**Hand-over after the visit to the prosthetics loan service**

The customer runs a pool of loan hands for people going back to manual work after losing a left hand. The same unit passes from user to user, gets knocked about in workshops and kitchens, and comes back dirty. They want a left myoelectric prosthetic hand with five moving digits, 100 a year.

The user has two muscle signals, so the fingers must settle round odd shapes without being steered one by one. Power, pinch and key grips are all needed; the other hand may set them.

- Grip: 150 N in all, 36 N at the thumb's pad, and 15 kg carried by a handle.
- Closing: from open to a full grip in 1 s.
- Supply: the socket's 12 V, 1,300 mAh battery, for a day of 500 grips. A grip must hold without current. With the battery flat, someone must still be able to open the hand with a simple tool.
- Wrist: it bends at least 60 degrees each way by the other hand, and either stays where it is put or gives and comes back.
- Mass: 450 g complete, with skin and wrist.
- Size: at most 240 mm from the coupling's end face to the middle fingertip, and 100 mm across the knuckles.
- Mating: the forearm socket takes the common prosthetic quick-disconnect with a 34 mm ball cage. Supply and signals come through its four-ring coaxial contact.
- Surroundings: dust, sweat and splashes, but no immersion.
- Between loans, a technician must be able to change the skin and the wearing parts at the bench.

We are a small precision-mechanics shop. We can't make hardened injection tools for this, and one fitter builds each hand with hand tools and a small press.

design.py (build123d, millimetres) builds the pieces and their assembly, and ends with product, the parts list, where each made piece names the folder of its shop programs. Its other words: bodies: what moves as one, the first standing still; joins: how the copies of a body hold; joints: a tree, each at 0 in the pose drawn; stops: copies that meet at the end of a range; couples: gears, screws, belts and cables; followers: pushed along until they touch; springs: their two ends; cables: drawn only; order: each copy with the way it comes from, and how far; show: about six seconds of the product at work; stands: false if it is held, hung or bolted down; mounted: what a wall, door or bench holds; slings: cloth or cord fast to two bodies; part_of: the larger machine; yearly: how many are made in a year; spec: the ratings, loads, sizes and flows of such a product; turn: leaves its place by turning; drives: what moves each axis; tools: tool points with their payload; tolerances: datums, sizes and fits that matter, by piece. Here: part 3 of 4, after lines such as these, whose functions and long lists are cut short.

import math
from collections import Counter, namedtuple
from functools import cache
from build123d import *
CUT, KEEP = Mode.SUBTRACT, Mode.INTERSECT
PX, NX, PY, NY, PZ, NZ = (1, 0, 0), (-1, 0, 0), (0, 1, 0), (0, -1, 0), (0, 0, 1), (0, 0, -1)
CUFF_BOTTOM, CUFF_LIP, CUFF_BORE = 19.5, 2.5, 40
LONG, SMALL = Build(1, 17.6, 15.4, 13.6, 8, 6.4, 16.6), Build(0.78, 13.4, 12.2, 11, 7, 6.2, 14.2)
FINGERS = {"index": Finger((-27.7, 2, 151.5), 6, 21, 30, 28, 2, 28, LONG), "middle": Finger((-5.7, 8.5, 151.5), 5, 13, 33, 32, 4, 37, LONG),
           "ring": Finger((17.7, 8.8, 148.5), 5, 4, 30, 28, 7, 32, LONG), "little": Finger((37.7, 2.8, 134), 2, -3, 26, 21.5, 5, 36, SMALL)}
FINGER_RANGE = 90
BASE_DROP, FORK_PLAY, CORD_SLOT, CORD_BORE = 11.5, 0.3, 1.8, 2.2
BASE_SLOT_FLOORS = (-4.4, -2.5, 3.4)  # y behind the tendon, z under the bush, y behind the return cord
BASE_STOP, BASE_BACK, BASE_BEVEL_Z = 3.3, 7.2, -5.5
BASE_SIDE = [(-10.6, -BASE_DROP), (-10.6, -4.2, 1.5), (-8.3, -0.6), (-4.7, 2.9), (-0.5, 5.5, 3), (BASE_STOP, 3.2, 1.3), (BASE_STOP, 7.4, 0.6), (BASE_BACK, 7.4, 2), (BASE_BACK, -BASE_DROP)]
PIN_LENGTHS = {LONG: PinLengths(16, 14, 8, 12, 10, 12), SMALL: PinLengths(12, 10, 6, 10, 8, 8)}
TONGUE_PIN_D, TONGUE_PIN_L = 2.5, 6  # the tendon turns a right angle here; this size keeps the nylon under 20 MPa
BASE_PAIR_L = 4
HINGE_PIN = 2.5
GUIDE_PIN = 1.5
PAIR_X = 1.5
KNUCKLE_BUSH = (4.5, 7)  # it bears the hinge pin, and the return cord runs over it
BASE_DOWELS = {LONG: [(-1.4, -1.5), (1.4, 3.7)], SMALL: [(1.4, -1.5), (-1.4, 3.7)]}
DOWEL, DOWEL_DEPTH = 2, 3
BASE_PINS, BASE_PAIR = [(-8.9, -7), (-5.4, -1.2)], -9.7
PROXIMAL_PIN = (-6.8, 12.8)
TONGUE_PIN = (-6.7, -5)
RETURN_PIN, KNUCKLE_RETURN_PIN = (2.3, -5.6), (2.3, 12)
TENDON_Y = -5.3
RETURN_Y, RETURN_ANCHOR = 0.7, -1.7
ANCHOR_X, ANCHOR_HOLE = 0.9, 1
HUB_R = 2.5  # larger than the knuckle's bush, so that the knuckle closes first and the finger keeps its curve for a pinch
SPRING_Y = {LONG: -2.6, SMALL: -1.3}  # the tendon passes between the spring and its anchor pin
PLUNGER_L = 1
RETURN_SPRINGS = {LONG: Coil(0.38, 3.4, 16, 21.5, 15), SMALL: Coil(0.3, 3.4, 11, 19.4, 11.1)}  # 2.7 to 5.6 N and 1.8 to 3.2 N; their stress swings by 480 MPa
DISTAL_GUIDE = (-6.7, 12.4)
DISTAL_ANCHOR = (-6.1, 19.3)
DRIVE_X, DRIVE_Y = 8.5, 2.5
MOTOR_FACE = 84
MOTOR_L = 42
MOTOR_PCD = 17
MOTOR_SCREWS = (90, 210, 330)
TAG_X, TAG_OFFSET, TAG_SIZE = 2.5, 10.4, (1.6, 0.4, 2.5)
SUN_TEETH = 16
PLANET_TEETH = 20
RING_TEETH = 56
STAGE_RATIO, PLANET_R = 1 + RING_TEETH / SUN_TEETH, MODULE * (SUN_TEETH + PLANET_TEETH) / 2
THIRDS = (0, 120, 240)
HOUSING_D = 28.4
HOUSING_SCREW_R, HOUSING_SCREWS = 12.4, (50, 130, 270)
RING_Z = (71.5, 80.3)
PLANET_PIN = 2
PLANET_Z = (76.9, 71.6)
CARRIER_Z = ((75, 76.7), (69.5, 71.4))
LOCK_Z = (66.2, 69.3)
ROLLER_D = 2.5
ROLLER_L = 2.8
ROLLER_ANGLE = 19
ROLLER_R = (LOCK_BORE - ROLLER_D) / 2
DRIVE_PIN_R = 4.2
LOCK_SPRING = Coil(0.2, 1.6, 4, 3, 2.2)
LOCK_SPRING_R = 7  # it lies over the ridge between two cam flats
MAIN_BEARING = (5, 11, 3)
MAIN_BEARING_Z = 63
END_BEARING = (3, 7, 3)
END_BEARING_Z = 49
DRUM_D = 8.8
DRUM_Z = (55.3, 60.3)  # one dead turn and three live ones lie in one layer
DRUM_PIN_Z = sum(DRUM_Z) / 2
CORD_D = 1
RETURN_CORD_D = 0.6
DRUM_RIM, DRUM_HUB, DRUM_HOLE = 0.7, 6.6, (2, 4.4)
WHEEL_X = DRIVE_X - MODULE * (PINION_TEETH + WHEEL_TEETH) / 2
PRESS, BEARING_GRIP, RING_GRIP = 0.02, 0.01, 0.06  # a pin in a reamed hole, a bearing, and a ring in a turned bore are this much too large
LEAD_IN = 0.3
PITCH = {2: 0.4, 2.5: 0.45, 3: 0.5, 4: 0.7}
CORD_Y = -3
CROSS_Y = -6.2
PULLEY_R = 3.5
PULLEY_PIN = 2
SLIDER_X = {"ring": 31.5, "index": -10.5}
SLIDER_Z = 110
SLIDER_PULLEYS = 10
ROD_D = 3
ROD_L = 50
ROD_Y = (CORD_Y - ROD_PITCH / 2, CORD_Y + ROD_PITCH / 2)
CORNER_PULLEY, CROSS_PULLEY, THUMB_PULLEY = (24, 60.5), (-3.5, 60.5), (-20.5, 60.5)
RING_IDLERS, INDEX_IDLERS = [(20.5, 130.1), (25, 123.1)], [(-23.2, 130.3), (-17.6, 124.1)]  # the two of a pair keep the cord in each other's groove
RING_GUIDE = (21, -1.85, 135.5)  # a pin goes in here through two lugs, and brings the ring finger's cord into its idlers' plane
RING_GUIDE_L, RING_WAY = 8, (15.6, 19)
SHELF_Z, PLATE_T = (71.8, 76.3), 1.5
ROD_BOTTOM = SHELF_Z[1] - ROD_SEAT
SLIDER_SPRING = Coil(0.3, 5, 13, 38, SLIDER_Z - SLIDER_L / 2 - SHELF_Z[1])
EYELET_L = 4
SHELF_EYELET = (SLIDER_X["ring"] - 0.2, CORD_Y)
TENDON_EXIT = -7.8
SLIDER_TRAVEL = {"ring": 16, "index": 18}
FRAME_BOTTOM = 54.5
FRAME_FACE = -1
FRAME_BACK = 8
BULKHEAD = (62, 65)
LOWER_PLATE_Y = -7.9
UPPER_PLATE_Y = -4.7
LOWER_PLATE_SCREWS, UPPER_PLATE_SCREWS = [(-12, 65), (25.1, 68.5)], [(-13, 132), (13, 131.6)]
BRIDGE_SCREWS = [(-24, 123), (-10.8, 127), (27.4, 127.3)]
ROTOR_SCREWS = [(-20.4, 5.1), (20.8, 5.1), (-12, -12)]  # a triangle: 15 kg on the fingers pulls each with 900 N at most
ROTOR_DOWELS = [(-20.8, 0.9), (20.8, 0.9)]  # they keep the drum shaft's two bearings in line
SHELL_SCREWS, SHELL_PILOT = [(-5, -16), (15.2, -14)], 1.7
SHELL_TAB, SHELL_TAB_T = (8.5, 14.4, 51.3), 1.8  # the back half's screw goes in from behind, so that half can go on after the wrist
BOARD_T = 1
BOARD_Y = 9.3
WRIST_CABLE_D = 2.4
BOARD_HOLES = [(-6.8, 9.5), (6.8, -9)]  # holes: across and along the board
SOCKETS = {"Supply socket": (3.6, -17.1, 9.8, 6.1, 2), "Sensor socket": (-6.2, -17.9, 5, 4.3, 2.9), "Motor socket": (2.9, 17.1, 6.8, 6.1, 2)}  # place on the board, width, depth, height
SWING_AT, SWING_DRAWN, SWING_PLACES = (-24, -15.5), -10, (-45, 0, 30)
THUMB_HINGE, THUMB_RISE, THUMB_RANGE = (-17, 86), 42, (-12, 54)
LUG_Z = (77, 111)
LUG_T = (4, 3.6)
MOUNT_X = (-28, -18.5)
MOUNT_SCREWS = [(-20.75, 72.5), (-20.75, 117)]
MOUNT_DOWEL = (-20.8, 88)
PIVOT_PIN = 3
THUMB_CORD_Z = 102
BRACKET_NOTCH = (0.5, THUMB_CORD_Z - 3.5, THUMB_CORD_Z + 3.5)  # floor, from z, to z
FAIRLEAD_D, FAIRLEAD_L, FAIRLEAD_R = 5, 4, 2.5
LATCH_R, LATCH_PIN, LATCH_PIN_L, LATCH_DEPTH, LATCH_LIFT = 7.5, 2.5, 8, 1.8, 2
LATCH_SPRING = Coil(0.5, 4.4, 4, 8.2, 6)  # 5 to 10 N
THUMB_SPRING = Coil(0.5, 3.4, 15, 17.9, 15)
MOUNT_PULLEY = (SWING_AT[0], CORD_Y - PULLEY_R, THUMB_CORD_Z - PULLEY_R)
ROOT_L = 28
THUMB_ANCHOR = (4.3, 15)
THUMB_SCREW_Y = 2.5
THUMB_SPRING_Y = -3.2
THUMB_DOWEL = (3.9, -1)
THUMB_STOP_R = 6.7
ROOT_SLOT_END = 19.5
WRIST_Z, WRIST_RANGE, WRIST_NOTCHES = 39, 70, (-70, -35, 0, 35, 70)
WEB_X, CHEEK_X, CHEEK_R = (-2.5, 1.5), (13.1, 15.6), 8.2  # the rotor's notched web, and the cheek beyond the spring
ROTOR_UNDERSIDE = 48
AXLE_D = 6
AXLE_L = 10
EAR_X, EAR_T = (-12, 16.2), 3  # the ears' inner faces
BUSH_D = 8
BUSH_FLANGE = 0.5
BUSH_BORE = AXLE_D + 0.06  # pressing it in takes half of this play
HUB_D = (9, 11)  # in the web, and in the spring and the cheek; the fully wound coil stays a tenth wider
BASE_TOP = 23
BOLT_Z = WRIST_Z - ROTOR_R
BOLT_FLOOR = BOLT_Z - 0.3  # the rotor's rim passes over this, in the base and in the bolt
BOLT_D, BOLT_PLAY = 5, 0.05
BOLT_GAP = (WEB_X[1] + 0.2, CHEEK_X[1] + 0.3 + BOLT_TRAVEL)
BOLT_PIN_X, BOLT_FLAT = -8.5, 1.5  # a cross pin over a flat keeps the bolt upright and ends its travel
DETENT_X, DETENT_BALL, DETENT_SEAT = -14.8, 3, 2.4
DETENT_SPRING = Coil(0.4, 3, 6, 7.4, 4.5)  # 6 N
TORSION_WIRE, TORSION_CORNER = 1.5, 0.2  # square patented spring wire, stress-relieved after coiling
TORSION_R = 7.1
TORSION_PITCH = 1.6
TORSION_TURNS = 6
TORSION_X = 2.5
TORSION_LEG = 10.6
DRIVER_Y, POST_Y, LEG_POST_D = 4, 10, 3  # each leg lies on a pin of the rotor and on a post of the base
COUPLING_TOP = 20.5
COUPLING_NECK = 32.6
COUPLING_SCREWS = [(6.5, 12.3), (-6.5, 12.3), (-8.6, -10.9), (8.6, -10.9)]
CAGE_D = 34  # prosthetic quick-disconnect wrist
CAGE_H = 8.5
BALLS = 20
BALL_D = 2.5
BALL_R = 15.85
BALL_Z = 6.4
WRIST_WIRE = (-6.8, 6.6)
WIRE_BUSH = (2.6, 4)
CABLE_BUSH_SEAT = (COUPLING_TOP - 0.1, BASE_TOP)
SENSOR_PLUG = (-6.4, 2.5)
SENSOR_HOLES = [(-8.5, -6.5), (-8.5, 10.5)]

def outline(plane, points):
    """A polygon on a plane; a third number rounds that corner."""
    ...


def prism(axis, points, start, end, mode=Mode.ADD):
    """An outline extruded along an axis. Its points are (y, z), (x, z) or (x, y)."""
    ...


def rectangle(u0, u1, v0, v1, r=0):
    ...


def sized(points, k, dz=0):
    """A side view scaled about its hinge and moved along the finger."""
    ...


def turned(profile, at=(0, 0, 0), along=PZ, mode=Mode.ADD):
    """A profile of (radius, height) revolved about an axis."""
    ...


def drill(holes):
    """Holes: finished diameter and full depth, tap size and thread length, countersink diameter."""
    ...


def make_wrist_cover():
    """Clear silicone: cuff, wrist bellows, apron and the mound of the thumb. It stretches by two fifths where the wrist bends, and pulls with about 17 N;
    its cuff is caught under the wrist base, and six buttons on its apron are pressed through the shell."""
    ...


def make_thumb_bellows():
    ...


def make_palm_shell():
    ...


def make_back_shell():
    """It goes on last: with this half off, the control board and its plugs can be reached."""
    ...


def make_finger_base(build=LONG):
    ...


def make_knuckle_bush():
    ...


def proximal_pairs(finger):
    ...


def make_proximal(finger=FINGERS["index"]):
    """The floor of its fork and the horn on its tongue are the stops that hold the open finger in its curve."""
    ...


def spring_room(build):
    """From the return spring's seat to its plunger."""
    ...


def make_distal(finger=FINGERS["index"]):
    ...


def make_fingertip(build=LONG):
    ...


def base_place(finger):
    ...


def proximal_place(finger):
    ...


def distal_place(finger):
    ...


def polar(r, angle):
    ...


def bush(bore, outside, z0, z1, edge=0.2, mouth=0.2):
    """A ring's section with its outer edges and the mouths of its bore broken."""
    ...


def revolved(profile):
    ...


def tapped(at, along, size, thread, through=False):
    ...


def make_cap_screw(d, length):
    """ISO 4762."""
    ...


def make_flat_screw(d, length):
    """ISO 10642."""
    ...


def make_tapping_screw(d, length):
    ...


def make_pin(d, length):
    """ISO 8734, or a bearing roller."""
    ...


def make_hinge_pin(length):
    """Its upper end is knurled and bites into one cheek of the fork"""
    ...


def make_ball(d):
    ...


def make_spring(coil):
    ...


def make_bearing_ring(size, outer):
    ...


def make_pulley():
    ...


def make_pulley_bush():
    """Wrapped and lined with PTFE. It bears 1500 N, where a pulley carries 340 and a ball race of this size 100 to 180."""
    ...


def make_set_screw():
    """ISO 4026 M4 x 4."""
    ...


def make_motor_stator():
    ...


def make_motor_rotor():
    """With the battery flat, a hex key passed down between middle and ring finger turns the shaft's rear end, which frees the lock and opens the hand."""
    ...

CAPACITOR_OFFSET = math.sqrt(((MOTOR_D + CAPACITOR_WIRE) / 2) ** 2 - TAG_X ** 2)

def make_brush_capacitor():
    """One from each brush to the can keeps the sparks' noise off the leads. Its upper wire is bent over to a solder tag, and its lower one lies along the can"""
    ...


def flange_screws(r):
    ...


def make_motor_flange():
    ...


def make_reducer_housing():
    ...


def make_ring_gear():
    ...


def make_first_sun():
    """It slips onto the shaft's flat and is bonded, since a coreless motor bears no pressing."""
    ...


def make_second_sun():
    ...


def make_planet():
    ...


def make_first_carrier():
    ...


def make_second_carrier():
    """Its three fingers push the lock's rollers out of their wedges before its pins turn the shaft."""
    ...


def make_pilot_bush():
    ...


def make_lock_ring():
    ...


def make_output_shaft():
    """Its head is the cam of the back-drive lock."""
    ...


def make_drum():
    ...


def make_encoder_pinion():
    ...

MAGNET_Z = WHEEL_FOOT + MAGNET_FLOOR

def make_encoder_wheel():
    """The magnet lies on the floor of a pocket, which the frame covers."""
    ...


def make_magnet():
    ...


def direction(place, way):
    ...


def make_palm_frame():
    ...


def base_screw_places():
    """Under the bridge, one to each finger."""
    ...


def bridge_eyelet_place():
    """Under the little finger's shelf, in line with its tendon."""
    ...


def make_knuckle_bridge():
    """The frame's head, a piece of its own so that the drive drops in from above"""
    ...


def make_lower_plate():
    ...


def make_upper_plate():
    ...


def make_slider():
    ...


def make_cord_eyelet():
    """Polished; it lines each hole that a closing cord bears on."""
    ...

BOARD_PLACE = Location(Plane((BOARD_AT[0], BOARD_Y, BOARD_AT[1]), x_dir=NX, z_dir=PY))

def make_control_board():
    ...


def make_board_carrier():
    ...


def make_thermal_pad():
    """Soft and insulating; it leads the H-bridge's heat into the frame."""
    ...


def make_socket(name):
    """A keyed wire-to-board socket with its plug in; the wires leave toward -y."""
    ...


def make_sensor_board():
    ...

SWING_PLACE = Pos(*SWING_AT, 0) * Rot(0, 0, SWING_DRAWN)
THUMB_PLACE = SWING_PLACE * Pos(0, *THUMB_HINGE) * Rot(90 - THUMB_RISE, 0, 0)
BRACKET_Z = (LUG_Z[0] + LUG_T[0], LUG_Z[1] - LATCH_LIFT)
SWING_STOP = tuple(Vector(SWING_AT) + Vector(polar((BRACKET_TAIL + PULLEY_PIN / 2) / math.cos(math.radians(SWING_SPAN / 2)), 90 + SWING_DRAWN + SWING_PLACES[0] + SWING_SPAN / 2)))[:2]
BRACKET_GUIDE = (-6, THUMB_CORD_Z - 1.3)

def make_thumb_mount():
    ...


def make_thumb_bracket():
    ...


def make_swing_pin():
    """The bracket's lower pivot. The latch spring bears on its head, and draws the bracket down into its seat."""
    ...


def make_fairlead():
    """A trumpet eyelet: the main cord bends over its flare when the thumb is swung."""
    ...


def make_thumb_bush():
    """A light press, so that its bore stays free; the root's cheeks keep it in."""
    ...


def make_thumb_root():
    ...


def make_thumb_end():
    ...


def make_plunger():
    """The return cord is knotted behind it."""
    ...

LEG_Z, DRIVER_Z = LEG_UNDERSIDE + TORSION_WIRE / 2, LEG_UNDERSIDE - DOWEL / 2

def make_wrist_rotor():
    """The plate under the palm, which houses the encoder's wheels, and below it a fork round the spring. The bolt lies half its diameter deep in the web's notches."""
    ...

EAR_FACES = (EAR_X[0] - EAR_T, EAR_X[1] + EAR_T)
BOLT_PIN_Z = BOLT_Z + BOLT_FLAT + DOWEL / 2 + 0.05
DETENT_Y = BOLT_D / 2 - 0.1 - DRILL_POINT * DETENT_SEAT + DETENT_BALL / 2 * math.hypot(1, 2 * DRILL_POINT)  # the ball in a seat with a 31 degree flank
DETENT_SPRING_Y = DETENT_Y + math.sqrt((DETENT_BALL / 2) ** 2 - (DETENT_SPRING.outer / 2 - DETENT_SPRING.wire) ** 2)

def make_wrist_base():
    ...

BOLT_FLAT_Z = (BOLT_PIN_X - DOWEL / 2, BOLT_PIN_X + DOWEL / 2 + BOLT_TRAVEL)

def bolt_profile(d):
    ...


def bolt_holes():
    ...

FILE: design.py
def make_lock_bolt():
    """A shuttle, pressed through the cuff: from the little finger's side it brings its gap under the rotor and leaves the wrist springy, from the thumb's it locks it. A greased ball keeps it in either place."""
    with BuildPart() as bolt:
        turned(bolt_profile(BOLT_D - BOLT_PLAY))
        prism("y", rectangle(-BOLT_D, BOLT_Z - BOLT_FLOOR, *BOLT_GAP), -BOLT_D, BOLT_D, CUT)
        prism("y", rectangle(-BOLT_D, -BOLT_FLAT, *BOLT_FLAT_Z), -BOLT_D, BOLT_D, CUT)
        drill(bolt_holes())
    return bolt.part


BUSH_PROFILE = [(BUSH_BORE / 2, -BUSH_FLANGE), (HUB_D[0] / 2, -BUSH_FLANGE), (HUB_D[0] / 2, 0), (BUSH_D / 2 + PRESS, 0), *bush(BUSH_BORE, BUSH_D + 2 * PRESS, 0, EAR_T, 0.3)[3:7]]


def hub_profile():
    start, end, bore = EAR_X[0] + BUSH_FLANGE + 0.05, EAR_X[1] - BUSH_FLANGE - 0.05, (AXLE_D - PRESS) / 2
    (web0, web1), (seat, arbor) = WEB_X, (d / 2 + PRESS for d in HUB_D)
    return [(bore + 0.3, start), (seat - 0.5, start), (seat - 0.25, start + 0.25), (seat - 0.25, web0 - 0.8), (seat, web0 - 0.1), (seat, web1), (arbor - LEAD_IN, web1), (arbor, web1 + LEAD_IN), (arbor, end - 0.1), (arbor - 0.1, end),
            (bore + 0.3, end), (bore, end - 0.3), (bore, start + 0.3)]


def cable_bush_profile():
    bore, seat, (low, high) = WIRE_BUSH[0] / 2, WIRE_BUSH[1] / 2 + PRESS, CABLE_BUSH_SEAT
    return [(bore + 0.15, low - 0.9), (seat - 0.2, low - 0.9), (seat + 0.06, low), (seat, low), (seat, high), (seat + 0.27, high), (seat + 0.27, high + 0.6), (bore + 0.3, high + 0.6),
            (bore, high + 0.3), (bore, low - 0.75)]


def make_wrist_bush():
    return revolved(BUSH_PROFILE)


def make_wrist_hub():
    """Pressed through cheek and web, 15 mm apart, which take a side load between them. It is the spring's arbor, and holds the two axle pins."""
    return revolved(hub_profile())


def make_cable_bush():
    """A flange above the base and a barb below it keep it in."""
    return revolved(cable_bush_profile())


def make_wrist_spring():
    """Either way that the wrist bends, the rotor lifts one leg off its post and winds the coil up, so its whole preload pulls to the middle."""
    coil = Edge.make_helix(TORSION_PITCH, TORSION_TURNS * TORSION_PITCH, TORSION_R)
    start, end = coil @ 0, coil @ 1
    with BuildPart() as spring:
        for edge in (Edge.make_line(start - Vector(PY) * TORSION_LEG, start), coil, Edge.make_line(end, end + Vector(PY) * TORSION_LEG)):
            with BuildSketch(Plane(edge @ 0, x_dir=PX, z_dir=PY)):
                RectangleRounded(TORSION_WIRE, TORSION_WIRE, TORSION_CORNER)
            sweep(path=edge, is_frenet=True)
    return spring.part


# ======== Quick-disconnect coupling, bought
def make_ball_cage():
    with BuildPart() as cage:
        turned([(14.7, 0), (CAGE_D / 2 - 0.8, 0), (CAGE_D / 2, 0.8), (CAGE_D / 2, CAGE_H), (14.7, CAGE_H)])
        pocket = outline(Plane.YZ.offset(14), [(-1.45, CAGE_H + 1), (-1.45, BALL_Z - 1.4, 1.4), (1.45, BALL_Z - 1.4, 1.4), (1.45, CAGE_H + 1)])
        for i in range(BALLS):
            extrude(Rot(0, 0, 360 * i / BALLS) * pocket, 4, dir=(*polar(1, 360 * i / BALLS), 0), mode=CUT)
    return cage.part


def make_cage_band():
    return revolved(rectangle(14.7, CAGE_D / 2 + 0.15, CAGE_H, 10.4))


def make_coupling_ring():
    with BuildPart() as ring_:
        turned([(13.5, 1), (14.6, 1), (14.6, 10.5), (17, 10.5), (17, 11.2), (18.3, 11.4), (18.3, 13.6), (17.5, 14), (13.5, 14)])
        prism("z", rectangle(16, 19.3, -3, 3, 0.6), 11.5, 13.5)
        prism("z", rectangle(-19.3, -16, -3, 3, 0.6), 11.5, 13.5)
    return ring_.part


def make_coupling_body():
    with BuildPart() as body:
        turned([(12.3, 1), (13.5, 1), (13.5, 14), (17.5, 14), (17.5, 16.8), (17, 17.3), (COUPLING_NECK / 2, 17.3), (COUPLING_NECK / 2, COUPLING_TOP), (11.7, COUPLING_TOP),
                (11.7, 9.5), (12.3, 9.5)])
        drill([tapped((x, y, COUPLING_TOP), NZ, 2.5, 4) for x, y in COUPLING_SCREWS])
    return body.part


def make_coaxial_contact():
    """Four rings: supply, return and the two muscle signals."""
    return revolved([(0, 12), (4, 12), (4, 11), (11.7, 11), (11.7, 9.5), (4, 9.5), (4, 2), (3.2, 2), (3.2, 5), (2.4, 5), (2.4, 7), (1.6, 7), (1.6, 9), (0.8, 9), (0.8, 10.5), (0, 10.5)])


# ======== Places of the copies
DRIVE = Pos(DRIVE_X, DRIVE_Y, 0)
INDEX, MIDDLE, RING, LITTLE = FINGERS.values()


def along(at, way):
    return Location(Plane(origin=Vector(at), z_dir=way))


def point(place, x=0, y=0, z=0):
    return tuple(round(v, 3) for v in (place * Pos(x, y, z)).position)


def planet_places(stage):
    return [DRIVE * Pos(*polar(PLANET_R, a), PLANET_Z[stage]) * Rot(0, 0, a * (1 + SUN_TEETH / PLANET_TEETH) + 180 / PLANET_TEETH) for a in THIRDS]


def slider_place(name):
    return Pos(SLIDER_X[name], CORD_Y, SLIDER_Z)


def spring_place(finger):
    return distal_place(finger) * Pos(0, SPRING_Y[finger.build], spring_room(finger.build)[0])


def plunger_place(finger):
    return spring_place(finger) * Pos(0, 0, RETURN_SPRINGS[finger.build].fitted)


def fingertip_place(finger):
    return distal_place(finger) * Pos(0, 0, finger.distal)


THUMB_SPRING_PLACE = THUMB_PLACE * Pos(0, THUMB_SPRING_Y, ROOT_L)
THUMB_PLUNGER_PLACE = THUMB_SPRING_PLACE * Pos(0, 0, THUMB_SPRING.fitted)
LATCH_SPRING_PLACE = Pos(*SWING_AT, LUG_Z[0] - LATCH_SPRING.fitted)
DETENT_SPRING_PLACE = along((DETENT_X, DETENT_SPRING_Y, BOLT_Z), PY)
BOLT_PLACE = Pos(0, 0, BOLT_Z) * Rot(0, 90, 0)
TORSION_PLACE = Location(Plane((TORSION_X, 0, LEG_Z + TORSION_R), x_dir=NZ, z_dir=PX))
SENSOR_PLACE = Pos(0, 0, ROTOR_UNDERSIDE - BOARD_T)
SENSOR_PLUG_PLACE = SENSOR_PLACE * Pos(*SENSOR_PLUG, 0) * Rot(180, 0, 0)
LOCK_SPRING_PLACES = [DRIVE * Rot(0, 0, a) * along((LOCK_SPRING_R, -LOCK_SPRING.fitted / 2, sum(LOCK_Z) / 2), PY) for a in THIRDS]


def socket_place(name):
    u, v = SOCKETS[name][:2]
    return BOARD_PLACE * Pos(u, v, BOARD_T) * Rot(0, 0, 180 * (v > 0))


# Pins, screws and pulleys: the stage of the build at which each goes in, the way it comes from, its body, and the piece that holds it and how
Fitting = namedtuple("Fitting", "stage piece place way body host join name", defaults=(None, "press", None))
FINGER_PIECES = {"index": ("Finger base-1", "Proximal-1", "Distal-1", "Fingertip-1", "Return spring-1", "Plunger-1"),
                 "middle": ("Finger base-2", "Long proximal-1", "Long distal-1", "Fingertip-2", "Return spring-2", "Plunger-2"),
                 "ring": ("Finger base-3", "Ring proximal-1", "Distal-2", "Fingertip-3", "Return spring-3", "Plunger-3"),
                 "little": ("Small finger base-1", "Small proximal-1", "Small distal-1", "Small fingertip-1", "Small return spring-1", "Plunger-4")}


def pin(stage, d, length, frame, middle, way, body, host):
    return Fitting(stage, f"Pin {d:g}x{length:g}", frame * along(middle, way) * Pos(0, 0, -length / 2), direction(frame, way), body, host)


def guide_pin(stage, length, frame, middle, way, body, host):
    return pin(stage, GUIDE_PIN, length, frame, middle, way, body, host)._replace(join="glue")


def hinge_pin(stage, length, frame, body, host):
    return pin(stage, HINGE_PIN, length, frame, (0, 0, 0), PX, body, host)._replace(piece=f"Hinge pin {length}")


def eyelet(stage, place, body, host):
    return Fitting(stage, "Cord eyelet", place, direction(place, PZ), body, host, "glue")


def screw(stage, piece, frame, at, way, body="palm"):
    return Fitting(stage, piece, frame * along(at, way), direction(frame, way), body)


def pulley(stage, at, way, comes_from, body="palm"):
    return Fitting(stage, "Pulley", along(at, way), comes_from, body)


def finger_fittings(name):
    finger, (base, proximal, distal) = FINGERS[name], FINGER_PIECES[name][:3]
    k, lengths = finger.build.k, PIN_LENGTHS[finger.build]
    on_base, on_proximal, on_distal = (("palm", base), (f"{name} proximal", proximal), (f"{name} distal", distal))
    b, p, d = base_place(finger), proximal_place(finger), distal_place(finger)
    return [Fitting(f"{name} base", "Knuckle bush", b * along((0, 0, 0), PX), direction(b, NX), *on_base),
            *[pin(f"{name} base", DOWEL, 2 * DOWEL_DEPTH, b, (x, y, -BASE_DROP * k), NZ, *on_base) for x, y in BASE_DOWELS[finger.build]],
            *[guide_pin(f"{name} base", lengths.base, b, (0, y * k, z * k), PX, *on_base) for y, z in BASE_PINS],
            *[guide_pin(f"{name} base", BASE_PAIR_L, b, (x, BASE_SIDE[0][0] * k + BASE_PAIR_L / 2, BASE_PAIR * k), NY, *on_base) for x in (-PAIR_X, PAIR_X)],
            *[guide_pin(f"{name} proximal", length, p, (0, y * k, z0 + z * k), PX, *on_proximal)
              for (y, z), z0, length in ((PROXIMAL_PIN, 0, lengths.proximal), (KNUCKLE_RETURN_PIN, 0, lengths.back), (RETURN_PIN, finger.proximal, lengths.back))],
            pin(f"{name} proximal", TONGUE_PIN_D, TONGUE_PIN_L, p, (0, TONGUE_PIN[0] * k, finger.proximal + TONGUE_PIN[1] * k), PX, *on_proximal)._replace(join="glue"),
            *[guide_pin(f"{name} proximal", lengths.proximal, p, (x, -3.1 * k, z), PY, *on_proximal) for x, z in proximal_pairs(finger)],
            *[guide_pin(f"{name} distal", lengths.distal, d, (0, y, z), PX, *on_distal) for y, z in sized((DISTAL_GUIDE, DISTAL_ANCHOR), k)],
            hinge_pin(f"{name} middle joint", lengths.middle, d, *on_distal), hinge_pin(f"{name} knuckle", lengths.knuckle, p, *on_proximal)]


def drive_fittings():
    (first, second), cam_top = CARRIER_Z, LOCK_Z[1]
    return [*[screw("motor", "Flat screw M2x6", DRIVE, (*polar(MOTOR_PCD / 2, a), RING_Z[1]), NZ) for a in MOTOR_SCREWS],
            *[screw("flange", "Screw M2x4", DRIVE, at, tuple(-Vector(inward))) for at, inward in flange_screws(HOUSING_D / 2)],
            *[pin("first carrier", PLANET_PIN, 5, DRIVE, (*polar(PLANET_R, a), first[0] + 2.5), PZ, "first carrier", "First carrier-1") for a in THIRDS],
            *[pin("second carrier", PLANET_PIN, 5, DRIVE, (*polar(PLANET_R, a), second[0] + 2.5), PZ, "drum", "Second carrier-1") for a in THIRDS],
            *[pin("second carrier", PLANET_PIN, 4, DRIVE, (*polar(DRIVE_PIN_R, a + 60), second[1] - 2), NZ, "drum", "Second carrier-1") for a in THIRDS],
            *[Fitting("rollers", "Lock roller", DRIVE * Pos(*polar(ROLLER_R, a + side * ROLLER_ANGLE), LOCK_Z[0]), PZ, "drum") for a in THIRDS for side in (-1, 1)],
            pin("drum", PULLEY_PIN, 8, DRIVE, (0, 0, DRUM_PIN_Z), PX, "drum", "Output shaft-1"),
            *[screw("drive", "Screw M2x6", DRIVE, (*polar(HOUSING_SCREW_R, a), BULKHEAD[0]), NZ) for a in HOUSING_SCREWS]]


def palm_fittings():
    o, lower, upper, fittings = Location(), LOWER_PLATE_Y - PLATE_T, UPPER_PLATE_Y - PLATE_T, []
    for i, (name, x) in enumerate(SLIDER_X.items(), 1):
        for side in (-1, 1):
            fittings += [pulley(f"{name} slider pulleys", (x, CORD_Y, SLIDER_Z + side * SLIDER_PULLEYS / 2), PY, (0, 0, side), f"{name} slider"),
                         pin(f"{name} slider pins", PULLEY_PIN, 6, slider_place(name), (0, 0, side * SLIDER_PULLEYS / 2), NY, f"{name} slider", f"Slider-{i}")]
        fittings += [pin("rods", ROD_D, ROD_L, o, (x, y, ROD_BOTTOM + ROD_L / 2), PZ, "palm", "Palm frame-1") for y in ROD_Y]
    return [*fittings, eyelet("frame eyelet", Pos(*SHELF_EYELET, SHELF_Z[1]), "palm", "Palm frame-1"), eyelet("bridge guides", bridge_eyelet_place(), "palm", "Knuckle bridge-1"),
            guide_pin("bridge guides", RING_GUIDE_L, Pos(RING_GUIDE), (-RING_GUIDE_L / 2, 0, 0), PX, "palm", "Knuckle bridge-1"),
            *[pin("lower pins", PULLEY_PIN, 12, o, (x, lower + 6, z), NY, "palm", "Palm frame-1") for x, z in (CORNER_PULLEY, CROSS_PULLEY, THUMB_PULLEY)],
            pulley("corner pulley", (CORNER_PULLEY[0], CORD_Y, CORNER_PULLEY[1]), PY, NY),
            *[pulley("cross pulleys", (x, CROSS_Y, z), PY, NY) for x, z in (CORNER_PULLEY, CROSS_PULLEY, THUMB_PULLEY)],
            *[screw("lower plate", "Screw M2x5", o, (x, lower, z), NY) for x, z in LOWER_PLATE_SCREWS],
            *[pin("idler pins", PULLEY_PIN, 10, o, (x, upper + 5, z), NY, "palm", "Knuckle bridge-1") for x, z in RING_IDLERS + INDEX_IDLERS],
            *[pulley("idlers", (x, CORD_Y, z), PY, NY) for x, z in RING_IDLERS + INDEX_IDLERS],
            *[screw("upper plate", "Screw M2x5", o, (x, upper, z), NY) for x, z in UPPER_PLATE_SCREWS],
            *[screw("fingers", "Screw M2.5x8", place, (0, 0, 0), PZ) for place in base_screw_places()],
            *[screw("bridge", "Flat screw M2.5x8", o, (x, FRAME_BACK, z), PY) for x, z in BRIDGE_SCREWS],
            *[screw("board", "Screw M2x5", BOARD_PLACE, (u, v, BOARD_T), PZ) for u, v in BOARD_HOLES]]


def thumb_fittings():
    o, (z0, z1) = Location(), LUG_Z
    return [pulley("mount pulley", MOUNT_PULLEY, PX, PY), pin("mount pin", PULLEY_PIN, 8, o, (sum(MOUNT_X) / 2, *MOUNT_PULLEY[1:]), PX, "palm", "Thumb mount-1"),
            pin("mount dowel", PULLEY_PIN, 6, o, (MOUNT_DOWEL[0], FRAME_FACE + 0.5, MOUNT_DOWEL[1]), NY, "palm", "Palm frame-1"),
            *[screw("mount", "Screw M2.5x8", o, (x, FRAME_FACE - 3, z), NY) for x, z in MOUNT_SCREWS],
            pin("pivots", PIVOT_PIN, 8, o, (*SWING_AT, z1 + LUG_T[1] - 4), PZ, "palm", "Thumb mount-1"),
            pin("bracket", PULLEY_PIN, 8, SWING_PLACE, (0, *BRACKET_GUIDE), NX, "thumb bracket", "Thumb bracket-1"),
            pin("bracket", LATCH_PIN, LATCH_PIN_L, SWING_PLACE, (0, -LATCH_R, BRACKET_Z[0] - LATCH_DEPTH + LATCH_PIN_L / 2), NZ, "thumb bracket", "Thumb bracket-1"),
            eyelet("bracket", SWING_PLACE * along((0, BRACKET_NOTCH[0], THUMB_CORD_Z), PY), "thumb bracket", "Thumb bracket-1")._replace(piece="Fairlead"),
            pin("swing stop", PULLEY_PIN, 8, o, (*SWING_STOP, z0 + 4), NZ, "palm", "Thumb mount-1"),
            pin("thumb dowel", PULLEY_PIN, 6, THUMB_PLACE, (*THUMB_DOWEL, ROOT_L), PZ, "thumb", "Thumb root-1"),
            screw("thumb end", "Tapping screw 2.9x16", THUMB_PLACE, (0, THUMB_SCREW_Y, ROOT_SLOT_END), NZ, "thumb"),
            pin("thumb anchor", PULLEY_PIN, 12, THUMB_PLACE, (0, *THUMB_ANCHOR), NX, "thumb", "Thumb root-1"),
            pin("thumb hinge", PULLEY_PIN, 12, THUMB_PLACE, (0, -THUMB_STOP_R, 0), NX, "thumb", "Thumb root-1"),
            pin("thumb hinge", PIVOT_PIN, 12, THUMB_PLACE, (0, 0, 0), NX, "thumb", "Thumb root-1")]

def wrist_fittings():
    o = Location()
    return [*[screw("sensor", "Screw M2x4", SENSOR_PLACE, (x, y, 0), NZ) for x, y in SENSOR_HOLES],
            *[pin("rotor dowels", DOWEL, 2 * DOWEL_DEPTH, o, (x, y, FRAME_BOTTOM), NZ, "palm", "Palm frame-1") for x, y in ROTOR_DOWELS],
            pin("drivers", DOWEL, 8, o, (WEB_X[0] + 4, -DRIVER_Y, DRIVER_Z), NX, "palm", "Wrist rotor-1"), pin("drivers", DOWEL, 6, o, (CHEEK_X[1] - 3, DRIVER_Y, DRIVER_Z), PX, "palm", "Wrist rotor-1"),
            pin("bolt pin", DOWEL, 8, o, (BOLT_PIN_X, 0, BOLT_PIN_Z), NY, "wrist", "Wrist base-1"),
            screw("detent", "Set screw M4x4", DETENT_SPRING_PLACE, (0, 0, DETENT_SPRING.fitted + 4), PZ, "wrist"),
            screw("back shell", "Screw M2x5", Pos(SHELL_TAB), (0, SHELL_TAB_T, 0), PY),
            *[screw("rotor", "Screw M2.5x12", o, (x, y, ROTOR_UNDERSIDE), NZ) for x, y in ROTOR_SCREWS],
            *[screw("shell", "Tapping screw 2.2x13", o, (x, y, ROTOR_UNDERSIDE), NZ) for x, y in SHELL_SCREWS],
            *[screw("coupling", "Flat screw M2.5x6", o, (x, y, BASE_TOP), PZ, "wrist") for x, y in COUPLING_SCREWS],
            *[pin("axle", AXLE_D, AXLE_L, o, (x - out[0] * AXLE_L / 2, 0, WRIST_Z), out, "palm", "Wrist hub-1") for x, out in zip(EAR_FACES, (NX, PX))]]


def numbered(fittings):
    count = Counter()
    for fitting in fittings:
        count[fitting.piece] += 1
        yield fitting._replace(name=f"{fitting.piece}-{count[fitting.piece]}")


FITTINGS = list(numbered([*[f for name in FINGERS for f in finger_fittings(name)], *drive_fittings(), *palm_fittings(), *thumb_fittings(), *wrist_fittings()]))
PULLEYS = {f.name: f"Pulley bush-{i}" for i, f in enumerate((f for f in FITTINGS if f.piece == "Pulley"), 1)}


def places(piece):
    return [f.place for f in FITTINGS if f.piece == piece]


if __name__ == "__main__":
    assembly = Compound(children=[
        Location() * make_ball_cage(),  # Ball cage-1
        Location() * make_cage_band(),  # Cage band-1
        *[Pos(*polar(BALL_R, 360 * i / BALLS), BALL_Z) * make_ball(BALL_D) for i in range(BALLS)],  # Coupling ball
        Location() * make_coupling_ring(),  # Coupling ring-1
        Location() * make_coupling_body(),  # Coupling body-1
        Location() * make_coaxial_contact(),  # Coaxial contact-1
        Location() * make_wrist_base(),  # Wrist base-1
        *[along((x, 0, WRIST_Z), out) * make_wrist_bush() for x, out in zip(EAR_X, (NX, PX))],  # Wrist bush
        along((0, 0, WRIST_Z), PX) * make_wrist_hub(),  # Wrist hub-1
        Pos(*WRIST_WIRE, 0) * make_cable_bush(),  # Cable bush-1
        TORSION_PLACE * make_wrist_spring(),  # Wrist spring-1
        BOLT_PLACE * make_lock_bolt(),  # Lock bolt-1
        Pos(DETENT_X, DETENT_Y, BOLT_Z) * make_ball(DETENT_BALL),  # Detent ball-1
        DETENT_SPRING_PLACE * make_spring(DETENT_SPRING),  # Detent spring-1
        Location() * make_wrist_rotor(),  # Wrist rotor-1
        SENSOR_PLACE * make_sensor_board(),  # Sensor board-1
        Pos(WHEEL_X, DRIVE_Y, 0) * make_encoder_wheel(),  # Encoder wheel-1
        Pos(WHEEL_X, DRIVE_Y, MAGNET_Z) * make_magnet(),  # Magnet-1
        DRIVE * make_encoder_pinion(),  # Encoder pinion-1
        DRIVE * Pos(0, 0, END_BEARING_Z) * make_bearing_ring(END_BEARING, True),  # End bearing outer-1
        DRIVE * Pos(0, 0, END_BEARING_Z) * make_bearing_ring(END_BEARING, False),  # End bearing inner-1
        DRIVE * make_drum(),  # Drum-1
        DRIVE * make_output_shaft(),  # Output shaft-1
        DRIVE * Pos(0, 0, MAIN_BEARING_Z) * make_bearing_ring(MAIN_BEARING, True),  # Main bearing outer-1
        DRIVE * Pos(0, 0, MAIN_BEARING_Z) * make_bearing_ring(MAIN_BEARING, False),  # Main bearing inner-1
        DRIVE * make_reducer_housing(),  # Reducer housing-1
        DRIVE * make_lock_ring(),  # Lock ring-1
        *[place * make_pin(ROLLER_D, ROLLER_L) for place in places("Lock roller")],  # Lock roller
        *[place * make_spring(LOCK_SPRING) for place in LOCK_SPRING_PLACES],  # Lock spring
        DRIVE * make_second_carrier(),  # Second carrier-1
        DRIVE * make_pilot_bush(),  # Pilot bush-1
        DRIVE * Rot(0, 0, 180 / RING_TEETH) * make_ring_gear(),  # Ring gear-1
        *[place * make_planet() for stage in (0, 1) for place in planet_places(stage)],  # Planet
        DRIVE * make_second_sun(),  # Second sun-1
        DRIVE * make_first_carrier(),  # First carrier-1
        DRIVE * Pos(0, 0, PLANET_Z[0]) * make_first_sun(),  # First sun-1
        DRIVE * make_motor_flange(),  # Motor flange-1
        DRIVE * make_motor_stator(),  # Motor stator-1
        DRIVE * make_motor_rotor(),  # Motor rotor-1
        *[DRIVE * Pos(x, -CAPACITOR_OFFSET, MOTOR_FACE + MOTOR_L) * make_brush_capacitor() for x in (-TAG_X, TAG_X)],  # Brush capacitor
        Location() * make_palm_frame(),  # Palm frame-1
        Location() * make_knuckle_bridge(),  # Knuckle bridge-1
        Pos(0, LOWER_PLATE_Y, 0) * Rot(90, 0, 0) * make_lower_plate(),  # Lower plate-1
        Pos(0, UPPER_PLATE_Y, 0) * Rot(90, 0, 0) * make_upper_plate(),  # Upper plate-1
        *[slider_place(name) * make_slider() for name in SLIDER_X],  # Slider
        *[Pos(x, y, SHELF_Z[1]) * make_spring(SLIDER_SPRING) for x in SLIDER_X.values() for y in ROD_Y],  # Slider spring
        *[place * make_pulley() for place in places("Pulley")],  # Pulley
        *[place * make_pulley_bush() for place in places("Pulley")],  # Pulley bush
        BOARD_PLACE * make_board_carrier(),  # Board carrier-1
        BOARD_PLACE * Pos(0, 0, FRAME_BACK - BOARD_Y) * make_thermal_pad(),  # Thermal pad-1
        BOARD_PLACE * make_control_board(),  # Control board-1
        socket_place("Supply socket") * make_socket("Supply socket"),  # Supply socket-1
        *[place * make_socket("Sensor socket") for place in (socket_place("Sensor socket"), SENSOR_PLUG_PLACE)],  # Sensor socket
        socket_place("Motor socket") * make_socket("Motor socket"),  # Motor socket-1
        *[base_place(finger) * make_finger_base(LONG) for finger in (INDEX, MIDDLE, RING)],  # Finger base
        base_place(LITTLE) * make_finger_base(SMALL),  # Small finger base-1
        *[place * make_knuckle_bush() for place in places("Knuckle bush")],  # Knuckle bush
        proximal_place(INDEX) * make_proximal(INDEX),  # Proximal-1
        proximal_place(RING) * make_proximal(RING),  # Ring proximal-1
        proximal_place(MIDDLE) * make_proximal(MIDDLE),  # Long proximal-1
        proximal_place(LITTLE) * make_proximal(LITTLE),  # Small proximal-1
        *[distal_place(finger) * make_distal(INDEX) for finger in (INDEX, RING)],  # Distal
        distal_place(MIDDLE) * make_distal(MIDDLE),  # Long distal-1
        distal_place(LITTLE) * make_distal(LITTLE),  # Small distal-1
        *[fingertip_place(finger) * make_fingertip(LONG) for finger in (INDEX, MIDDLE, RING)],  # Fingertip
        fingertip_place(LITTLE) * make_fingertip(SMALL),  # Small fingertip-1
        *[spring_place(finger) * make_spring(RETURN_SPRINGS[LONG]) for finger in (INDEX, MIDDLE, RING)],  # Return spring
        THUMB_SPRING_PLACE * make_spring(THUMB_SPRING),  # Thumb spring-1
        spring_place(LITTLE) * make_spring(RETURN_SPRINGS[SMALL]),  # Small return spring-1
        *[place * make_plunger() for place in (*map(plunger_place, FINGERS.values()), THUMB_PLUNGER_PLACE)],  # Plunger
        Location() * make_thumb_mount(),  # Thumb mount-1
        SWING_PLACE * make_thumb_bracket(),  # Thumb bracket-1
        SWING_PLACE * make_swing_pin(),  # Swing pin-1
        LATCH_SPRING_PLACE * make_spring(LATCH_SPRING),  # Latch spring-1
        *[place * make_fairlead() for place in places("Fairlead")],  # Fairlead
        THUMB_PLACE * along((0, 0, 0), PX) * make_thumb_bush(),  # Thumb bush-1
        THUMB_PLACE * make_thumb_root(),  # Thumb root-1
        THUMB_PLACE * make_thumb_end(),  # Thumb end-1
        Location() * make_palm_shell(),  # Palm shell-1
        Location() * make_back_shell(),  # Back shell-1
        Location() * make_wrist_cover(),  # Wrist cover-1
        Location() * make_thumb_bellows(),  # Thumb bellows-1
        *[place * make_cord_eyelet() for place in places("Cord eyelet")],  # Cord eyelet
        *[place * make_hinge_pin(10) for place in places("Hinge pin 10")],  # Hinge pin 10
        *[place * make_hinge_pin(12) for place in places("Hinge pin 12")],  # Hinge pin 12
        *[place * make_hinge_pin(14) for place in places("Hinge pin 14")],  # Hinge pin 14
        *[place * make_hinge_pin(16) for place in places("Hinge pin 16")],  # Hinge pin 16
        *[place * make_pin(1.5, 4) for place in places("Pin 1.5x4")],  # Pin 1.5x4
        *[place * make_pin(1.5, 6) for place in places("Pin 1.5x6")],  # Pin 1.5x6
        *[place * make_pin(1.5, 8) for place in places("Pin 1.5x8")],  # Pin 1.5x8
        *[place * make_pin(1.5, 10) for place in places("Pin 1.5x10")],  # Pin 1.5x10
        *[place * make_pin(1.5, 12) for place in places("Pin 1.5x12")],  # Pin 1.5x12
        *[place * make_pin(2, 4) for place in places("Pin 2x4")],  # Pin 2x4
        *[place * make_pin(2, 5) for place in places("Pin 2x5")],  # Pin 2x5
        *[place * make_pin(2, 6) for place in places("Pin 2x6")],  # Pin 2x6
        *[place * make_pin(2, 8) for place in places("Pin 2x8")],  # Pin 2x8
        *[place * make_pin(2, 10) for place in places("Pin 2x10")],  # Pin 2x10
        *[place * make_pin(2, 12) for place in places("Pin 2x12")],  # Pin 2x12
        *[place * make_pin(2.5, 6) for place in places("Pin 2.5x6")],  # Pin 2.5x6
        *[place * make_pin(2.5, 8) for place in places("Pin 2.5x8")],  # Pin 2.5x8
        *[place * make_pin(3, 8) for place in places("Pin 3x8")],  # Pin 3x8
        *[place * make_pin(3, 12) for place in places("Pin 3x12")],  # Pin 3x12
        *[place * make_pin(3, 50) for place in places("Pin 3x50")],  # Pin 3x50
        *[place * make_pin(6, 10) for place in places("Pin 6x10")],  # Pin 6x10
        *[place * make_cap_screw(2, 4) for place in places("Screw M2x4")],  # Screw M2x4
        *[place * make_cap_screw(2, 5) for place in places("Screw M2x5")],  # Screw M2x5
        *[place * make_cap_screw(2, 6) for place in places("Screw M2x6")],  # Screw M2x6
        *[place * make_cap_screw(2.5, 8) for place in places("Screw M2.5x8")],  # Screw M2.5x8
        *[place * make_cap_screw(2.5, 12) for place in places("Screw M2.5x12")],  # Screw M2.5x12
        *[place * make_flat_screw(2, 6) for place in places("Flat screw M2x6")],  # Flat screw M2x6
        *[place * make_flat_screw(2.5, 6) for place in places("Flat screw M2.5x6")],  # Flat screw M2.5x6
        *[place * make_flat_screw(2.5, 8) for place in places("Flat screw M2.5x8")],  # Flat screw M2.5x8
        *[place * make_set_screw() for place in places("Set screw M4x4")],  # Set screw M4x4
        *[place * make_tapping_screw(2.2, 13) for place in places("Tapping screw 2.2x13")],  # Tapping screw 2.2x13
        *[place * make_tapping_screw(2.9, 16) for place in places("Tapping screw 2.9x16")],  # Tapping screw 2.9x16
    ])


# ======== The product
def made(material, finish, *names, **words):
    return {name: {"folder": name.lower().replace(" ", "_"), "material": material, "finish": finish, **words} for name in names}


def copies(piece, *numbers):
    return [f"{piece}-{n}" for n in numbers]


def put(names, way, travel):
    return {"put": [names] if isinstance(names, str) else names, "from": [round(v, 4) for v in way], "travel": travel}


def fit(stage, travel=20):
    """The steps of one stage: fittings that come from the same side go in together."""
    ways = {}
    for f in FITTINGS:
        if f.stage == stage:
            ways.setdefault(tuple(round(v, 4) for v in f.way), []).append("@" * (f.name in PULLEYS) + f.name)
    return [put(together, way, travel) for way, names in ways.items() for together in (names if names[0][0] == "@" else [names])]


def group(name, first, *steps):
    return {"group": name, "steps": [{"put": [first] if isinstance(first, str) else first}, *steps]}


def finger_order(name):
    finger, (base, proximal, distal, tip, spring, plunger) = FINGERS[name], FINGER_PIECES[name]
    out = direction(distal_place(finger), PZ)
    return [group(f"{name} base", base, *fit(f"{name} base")), group(f"{name} proximal", proximal, *fit(f"{name} proximal")),
            group(f"{name} distal", distal, put(spring, out, 35), put(plunger, out, 25), *fit(f"{name} distal")),
            group(name, f"@{name} proximal", put(f"@{name} distal", out, 25), *fit(f"{name} middle joint"),
                  put(f"@{name} base", direction(proximal_place(finger), NZ), 25), *fit(f"{name} knuckle"))]


def hinge(name, on, moves, at, axis, **words):
    return {"name": name, "type": "hinge", "on": on, "moves": moves, "at": list(at), "axis": list(axis), **words}


def slide(name, on, moves, at, axis, **words):
    return {**hinge(name, on, moves, at, axis, **words), "type": "slide"}


def plunger_stroke(knuckle, middle):
    """What the return cord takes up round a finger's two hinges."""
    return round(math.radians(knuckle) * (KNUCKLE_BUSH[0] + RETURN_CORD_D) / 2 + math.radians(middle) * (HUB_R + RETURN_CORD_D / 2), 2)


def thumb_plunger_stroke(degrees):
    return round(math.radians(degrees) * (THUMB_HINGE[1] - BRACKET_Z[0] + RETURN_CORD_D / 2), 2)


def finger_joints(name):
    finger = FINGERS[name]
    axis, knuckle, middle = direction(base_place(finger), PX), FINGER_RANGE - finger.knuckle, FINGER_RANGE - finger.bend
    return [hinge(f"{name} knuckle", "palm", f"{name} proximal", finger.at, axis, range=[0, knuckle]),
            hinge(f"{name} middle", f"{name} proximal", f"{name} distal", point(distal_place(finger)), axis, range=[0, middle]),
            slide(f"{name} plunger", f"{name} distal", f"{name} plunger", point(plunger_place(finger)), direction(distal_place(finger), NZ), range=[0, plunger_stroke(knuckle, middle)])]


def pulled(joint, stroke, drive, drive_stroke):
    return {"follows": joint, "drive": drive, "ratio": stroke / drive_stroke, "cable": True}


def digit_couples(name, knuckle, middle):
    """A slider's cord bends both joints; as they bend, the return cord draws the plunger against its spring."""
    finger, slider = FINGERS[name], "index" if name in ("index", "middle") else "ring"
    knuckle, middle = knuckle - finger.knuckle, middle - finger.bend
    return [*[pulled(f"{name} {joint}", stroke, f"{slider} slider", SLIDER_TRAVEL[slider]) for joint, stroke in (("knuckle", knuckle), ("middle", middle))],
            pulled(f"{name} plunger", plunger_stroke(knuckle, middle), f"{name} knuckle", knuckle)]


def swing(angle):
    """The thumb is lifted out of its seat, swung and let go."""
    return [{"move": {joint: value}, "seconds": seconds} for joint, value, seconds in (("thumb swing.slide", LATCH_LIFT, 0.1), ("thumb swing.turn", angle, 0.3), ("thumb swing.slide", 0, 0.1))]


def planet_stage(stage, carrier, sun, sun_copy):
    planets = [(f"planet {3 * stage + i}", f"Planet-{3 * stage + i}") for i in (1, 2, 3)]
    return [*[{"follows": joint, "drive": carrier, "ratio": -RING_TEETH / PLANET_TEETH, "between": [copy, "Ring gear-1"], "planet": True} for joint, copy in planets],
            {"follows": sun, "drive": carrier, "ratio": STAGE_RATIO, "between": [sun_copy, planets[0][1]], "planet": True}]


def coil_spring(copy, coil, place, foot, head):
    return {"copy": copy, "from": [foot, list(point(place))], "to": [head, list(point(place, z=coil.fitted))]}


def way(body, points, frame=Location()):
    return [[body, list(point(frame, *p))] for p in points]


def wrap(centre, y, start, end):
    """A cord's way round a pulley, between two angles from +x toward +z."""
    steps = math.ceil(abs(end - start) / 45)
    return [(centre[0] + u, y, centre[1] + v) for i in range(steps + 1) for u, v in [polar(PULLEY_R, start + (end - start) * i / steps)]]


def slider_pulley(name, side):
    return SLIDER_X[name], SLIDER_Z + side * SLIDER_PULLEYS / 2


def tendon(name, foot=None):
    """From the knot in the distal phalanx down to the foot of the finger's base."""
    finger, lift = FINGERS[name], (GUIDE_PIN + CORD_D) / 2
    k = finger.build.k

    def behind(y, z):
        return 0, y * k + lift, z * k

    y, z = DISTAL_ANCHOR[0] * k, DISTAL_ANCHOR[1] * k
    knot = [(-1.5, y - 2, z - 5.5), (1.3, y - 2.4, z - 7), (0, y - 2.2, z - 3.5), (0, y - lift, z), (0, y, z + lift), (0, y + lift, z)]
    return [*way(f"{name} distal", [*knot, behind(*DISTAL_GUIDE), behind(DISTAL_GUIDE[0] - 0.3, DISTAL_GUIDE[1] - 2)], distal_place(finger)),
            *way(f"{name} proximal", [(0, TONGUE_PIN[0] * k + (TONGUE_PIN_D + CORD_D) / 2, finger.proximal + TONGUE_PIN[1] * k), (0, TENDON_Y * k, finger.proximal / 2 + 2), behind(*PROXIMAL_PIN)], proximal_place(finger)),
            *way("palm", [(0, -7.2 * k, -1.5 * k), behind(*BASE_PINS[0]), foot or (0, TENDON_EXIT * k, -BASE_DROP * k)], base_place(finger))]


def return_cord(name):
    finger, hub = FINGERS[name], HUB_R + RETURN_CORD_D / 2
    k = finger.build.k
    return [*way("palm", [(ANCHOR_X, BASE_BACK * k - 0.3, RETURN_ANCHOR * k), (ANCHOR_X - 0.2, BASE_SLOT_FLOORS[2] - 0.5, RETURN_ANCHOR * k), (0, (KNUCKLE_BUSH[0] + RETURN_CORD_D) / 2, 0.3)], base_place(finger)),
            *way(f"{name} proximal", [(0, RETURN_Y * k + 0.5, 6 * k), (0, RETURN_Y * k, finger.proximal / 2), (0, RETURN_Y * k, finger.proximal + RETURN_PIN[1] * k), (0, hub, finger.proximal)], proximal_place(finger)),
            *way(f"{name} distal", [(0, 1.2, 3.2), (0, SPRING_Y[finger.build] + 0.3, 9.8 * k), (0, SPRING_Y[finger.build], spring_room(finger.build)[0] + 1)], distal_place(finger)),
            *way(f"{name} plunger", [(0, 0, 0), (0, 0, PLUNGER_L)], plunger_place(finger))]


def finger_cord(first, second, idlers, between, foot=None):
    """One cord round a slider's upper pulley, with a finger at each end."""
    return [*tendon(first, foot), *way("palm", [*wrap(idlers[0], CORD_Y, 180, 250), *wrap(idlers[1], CORD_Y, 70, 0)]),
            *way(f"{first} slider", wrap(slider_pulley(first, 1), CORD_Y, 180, 360)), *way("palm", between), *tendon(second)[::-1]]


DRUM_R = (DRUM_D + CORD_D) / 2
MAIN_CORD = [*way("drum", [*[(*polar((DRUM_HUB + CORD_D) / 2, a), DRUM_Z[1] + DRUM_RIM + 0.5) for a in range(-240, 61, 60)], (0, DRUM_HOLE[1], DRUM_Z[1] + 0.3),
                           *[(*polar(DRUM_R, a), DRUM_Z[1] - 0.3 - (a - 90) / 360) for a in range(135, 631, 45)]], DRIVE),
             *way("palm", [(16, CORD_Y + 0.3, 57.9), *wrap(CORNER_PULLEY, CORD_Y, 270, 350), (*SHELF_EYELET, SHELF_Z[0]), (*SHELF_EYELET, SHELF_Z[1] + 1)]),
             *way("ring slider", wrap(slider_pulley("ring", -1), CORD_Y, 0, 180)),
             *way("palm", [(27.8, -5, SHELF_Z[1]), (27.7, -5.6, 70), *wrap(CORNER_PULLEY, CROSS_Y, 0, -90), (DRIVE_X, CROSS_Y, CORNER_PULLEY[1] - PULLEY_R), *wrap(CROSS_PULLEY, CROSS_Y, 270, 180), (-7, -5.2, SHELF_Z[1])]),
             *way("index slider", wrap(slider_pulley("index", -1), CORD_Y, 0, 180)),
             *way("palm", [(-15.7, -4.8, SHELF_Z[1]), *wrap(THUMB_PULLEY, CROSS_Y, 0, -180), (SWING_AT[0], -4.9, LUG_Z[0]), (SWING_AT[0], -3.6, 93),
                           *[(MOUNT_PULLEY[0], MOUNT_PULLEY[1] + u, MOUNT_PULLEY[2] + v) for u, v in (polar(PULLEY_R, a) for a in (0, 45, 90))]]),
             *way("thumb bracket", [(0, 0, THUMB_CORD_Z), (0, -FAIRLEAD_L, THUMB_CORD_Z), (0, BRACKET_GUIDE[0], THUMB_CORD_Z + 0.2), (0, -9.5, THUMB_CORD_Z - 0.3)], SWING_PLACE),
             *way("thumb", [(0, THUMB_ANCHOR[0] + 1.5, THUMB_ANCHOR[1] - 1)], THUMB_PLACE)]
THUMB_RETURN = [*way("thumb bracket", [(0, THUMB_HINGE[0] + 2, BRACKET_Z[0] - 0.8), (0, THUMB_HINGE[0] - 2, BRACKET_Z[0] - 0.6)], SWING_PLACE),
                *way("thumb", [(0, -5.3, 0), (0, THUMB_SPRING_Y, ROOT_SLOT_END), (0, THUMB_SPRING_Y, ROOT_L)], THUMB_PLACE), *way("thumb plunger", [(0, 0, 0), (0, 0, PLUNGER_L)], THUMB_PLUNGER_PLACE)]


def plug(name, x=0, place=None):
    """Where a lead leaves its plug, and a point a little way out."""
    depth, height = SOCKETS[name][3:]
    return way("palm", [(x, -depth / 2 - reach, height / 2) for reach in (4.5, 1.5)], place or socket_place(name))


TAG_Y, TAG_Z = DRIVE_Y - TAG_OFFSET, MOTOR_FACE + MOTOR_L + 2
MOTOR_LEADS = {"red": [*way("palm", [(DRIVE_X + TAG_X, TAG_Y, TAG_Z), (9.8, -8.5, 131), (10.3, -8.5, 136), (10.5, -7.5, 142), (8, -3.5, 147.5), (6, 2.5, 148.5), (5.5, 8, 144), (4.5, 10, 137), (0, 11, 133), (-9, 11.3, 132.8), (-14, 11.3, 133.5)]), *plug("Motor socket", 1)],
               "black": [*way("palm", [(DRIVE_X - TAG_X, TAG_Y, TAG_Z), (4.8, -8.3, 133), (4.5, -6.5, 138.5), (4.5, -1, 141), (4, 5, 140), (2.5, 8, 135), (-2, 9.5, 131.5), (-13, 9.8, 132.3)]), *plug("Motor socket", -1)]}

# The wrist cable is laid in two bows, 69 long from bush to clip, which leaves it slack in the fully bent wrist
WRIST_CABLE = [*way("wrist", [(-5.5, 5.3, 11), (*WRIST_WIRE, CUFF_BOTTOM - 1), (*WRIST_WIRE, BASE_TOP + 1), (-8.1, 6.9, 28.4), (-11.9, 7.4, 32.1), (-16.5, 7.3, 34.4), (-19.8, 7.2, 38.4)]),
               *way("palm", [(-20.6, 8.1, 43.4), (-19.3, 10.3, 47.8), (-16.7, 13.6, 50.9), (-13.7, 16.1, 54.2), (-11.2, 16.2, 58.7), (-10.8, 14.6, 63.6), (-13, 12.3, 67.7), (-16.5, 11.3, 71.5), (-18.6, 11.3, 76.5)]), *plug("Supply socket")]
SENSOR_LEAD = [*plug("Sensor socket", place=SENSOR_PLUG_PLACE)[::-1][:1], *way("palm", [(-5, 10, 45), (-4.5, 14.5, 45), (-4.5, 17.8, 48), (-5, 17.3, 54), (-7, 13.5, 62), (-8.2, 11.8, 74)]), *plug("Sensor socket")]

# Rails: 12 V from the socket's battery, which has its own protection, through the coaxial contact, the wrist cable and a 3.5 A fuse; 3.3 V, 50 mA, from the board's regulator.
# Motor: an interlocked H-bridge whose current a comparator chops at 3 A closing, which gives 0.85 N m at the drum and 170 N in the cord, and at 4.5 A opening, in short pulses that run up across the lock's play and strike it free;
# red and black leads of 0.25 mm2, and 4.7 nF from each brush to the can. The roller lock is the brake and needs no current.
# Angle sensor: 3.3 V, return and its analogue output on the three-core lead. Muscle signals: two cores of the wrist cable, to the controller's analogue inputs.
# Stops set the open hand's curve, so no cord's length does: return cords are tied off behind the finger bases, finger cords a millimetre slack, and the drum's zero takes up the main cord's creep
CABLES = [*[{"d": CORD_D, "finish": "#2fb5a8 plastic", "through": cord} for cord in (
              MAIN_CORD, finger_cord("index", "middle", INDEX_IDLERS, [(-6.8, -2.5, 124), (-5.5, 0, 135)]), finger_cord("ring", "little", RING_IDLERS, [point(bridge_eyelet_place(), z=z) for z in (1, -EYELET_L)], foot=(0, -11.8, -12.4)))],
          *[{"d": RETURN_CORD_D, "finish": "black plastic", "through": cord} for cord in (*map(return_cord, FINGERS), THUMB_RETURN)],
          *[{"d": 1.3, "finish": f"{colour} plastic", "through": lead} for colour, lead in MOTOR_LEADS.items()],
          {"d": WRIST_CABLE_D, "finish": "black rubber", "through": WRIST_CABLE}, {"d": 1.5, "finish": "grey plastic", "through": SENSOR_LEAD}]

ANODISED = ("aluminium 7075-T6", "aluminium")
COUPLING, MOTOR = "prosthetic quick-disconnect wrist with ratchet and four-ring coaxial contact", "coreless DC motor 26 x 42, 12 V 22 W, 6400 rpm, 32 mNm, hex socket in the rear shaft end"
STANDARDS = {"Screw": "ISO4762", "Flat screw": "ISO10642", "Set screw": "ISO4026", "Tapping screw": "TAPPING"}


def dowel_pin(size):
    d, length = map(float, size.split("x"))
    return {"bought": f"hardened and ground dowel pin ISO 8734 {size}, stainless C1", "material": "stainless steel 420", "finish": "stainless steel", "grams": round(0.006 * d * d * length, 2)}


PIECES = {
    **made("silicone", "#f1f0ee translucent silicone", "Wrist cover", "Thumb bellows"),
    **made("PA12", "white plastic", "Palm shell", "Back shell"),
    **made("PA12", "#1c1d20 plastic", "Proximal", "Long proximal", "Ring proximal", "Small proximal",
           "Distal", "Long distal", "Small distal", "Thumb end", "Board carrier"),
    **made("rubber NBR", "black rubber", "Fingertip", "Small fingertip"),
    **made("aluminium 7075-T6", "#1c1d20 anodised", "Finger base", "Small finger base"),
    **made(*ANODISED, "Pulley", "Reducer housing", "Motor flange", "Palm frame", "Knuckle bridge", "Lower plate", "Upper plate", "Slider", "Thumb mount", "Thumb bracket", "Thumb root", "Wrist rotor", "Wrist base"),
    **made("aluminium 7075-T6", "aluminium", "Wrist hub"),
    **made("alloy steel 42CrMo4", "steel", "Ring gear", "First sun", "Second sun", "First carrier", "Second carrier"),
    **made("case-hardening steel 16MnCr5", "steel", "Output shaft"),
    **made("bearing steel 100Cr6", "steel", "Lock ring"),
    **made("stainless steel 303", "stainless steel", "Lock bolt", "Swing pin", "Drum", "Cord eyelet", *[f"Hinge pin {length}" for pins in PIN_LENGTHS.values() for length in (pins.knuckle, pins.middle)]),
    **made("spring steel", "blackened steel", "Wrist spring"),
    **made("stainless spring steel 301", "stainless steel", "Return spring", "Small return spring", "Thumb spring", "Slider spring", "Detent spring", "Latch spring", "Lock spring"),
    **made("phosphor bronze", "bronze", "Planet", "Pilot bush", "Wrist bush", "Thumb bush", "Knuckle bush"),
    **made("brass C360", "brass", "Encoder pinion", "Plunger"),
    **made("acetal (POM)", "white plastic", "Encoder wheel"),
    **made("acetal (POM)", "black plastic", "Cable bush"),
    **made("FR4", "green", "Control board", "Sensor board"),
    "Ball cage": {"bought": COUPLING, "material": "acetal (POM)", "finish": "#8b8e90 plastic", "grams": 3},
    "Cage band": {"bought": COUPLING, "material": "acetal (POM)", "finish": "#d6a516 plastic", "grams": 0.7},
    "Coupling ball": {"bought": COUPLING, "material": "bearing steel 100Cr6", "finish": "chrome", "grams": 0.064},
    "Coupling ring": {"bought": COUPLING, "material": "aluminium 6061-T6", "finish": "black paint", "grams": 6},
    "Coupling body": {"bought": COUPLING, "material": "brass C360", "finish": "#5b4226 paint", "grams": 31,
                      "threads": [{"male": False, "d": 2.5, "pitch": PITCH[2.5], "from": [x, y, COUPLING_TOP], "to": [x, y, COUPLING_TOP - 4]} for x, y in COUPLING_SCREWS]},
    "Coaxial contact": {"bought": COUPLING, "material": "PA6", "finish": "black plastic", "grams": 1.5},
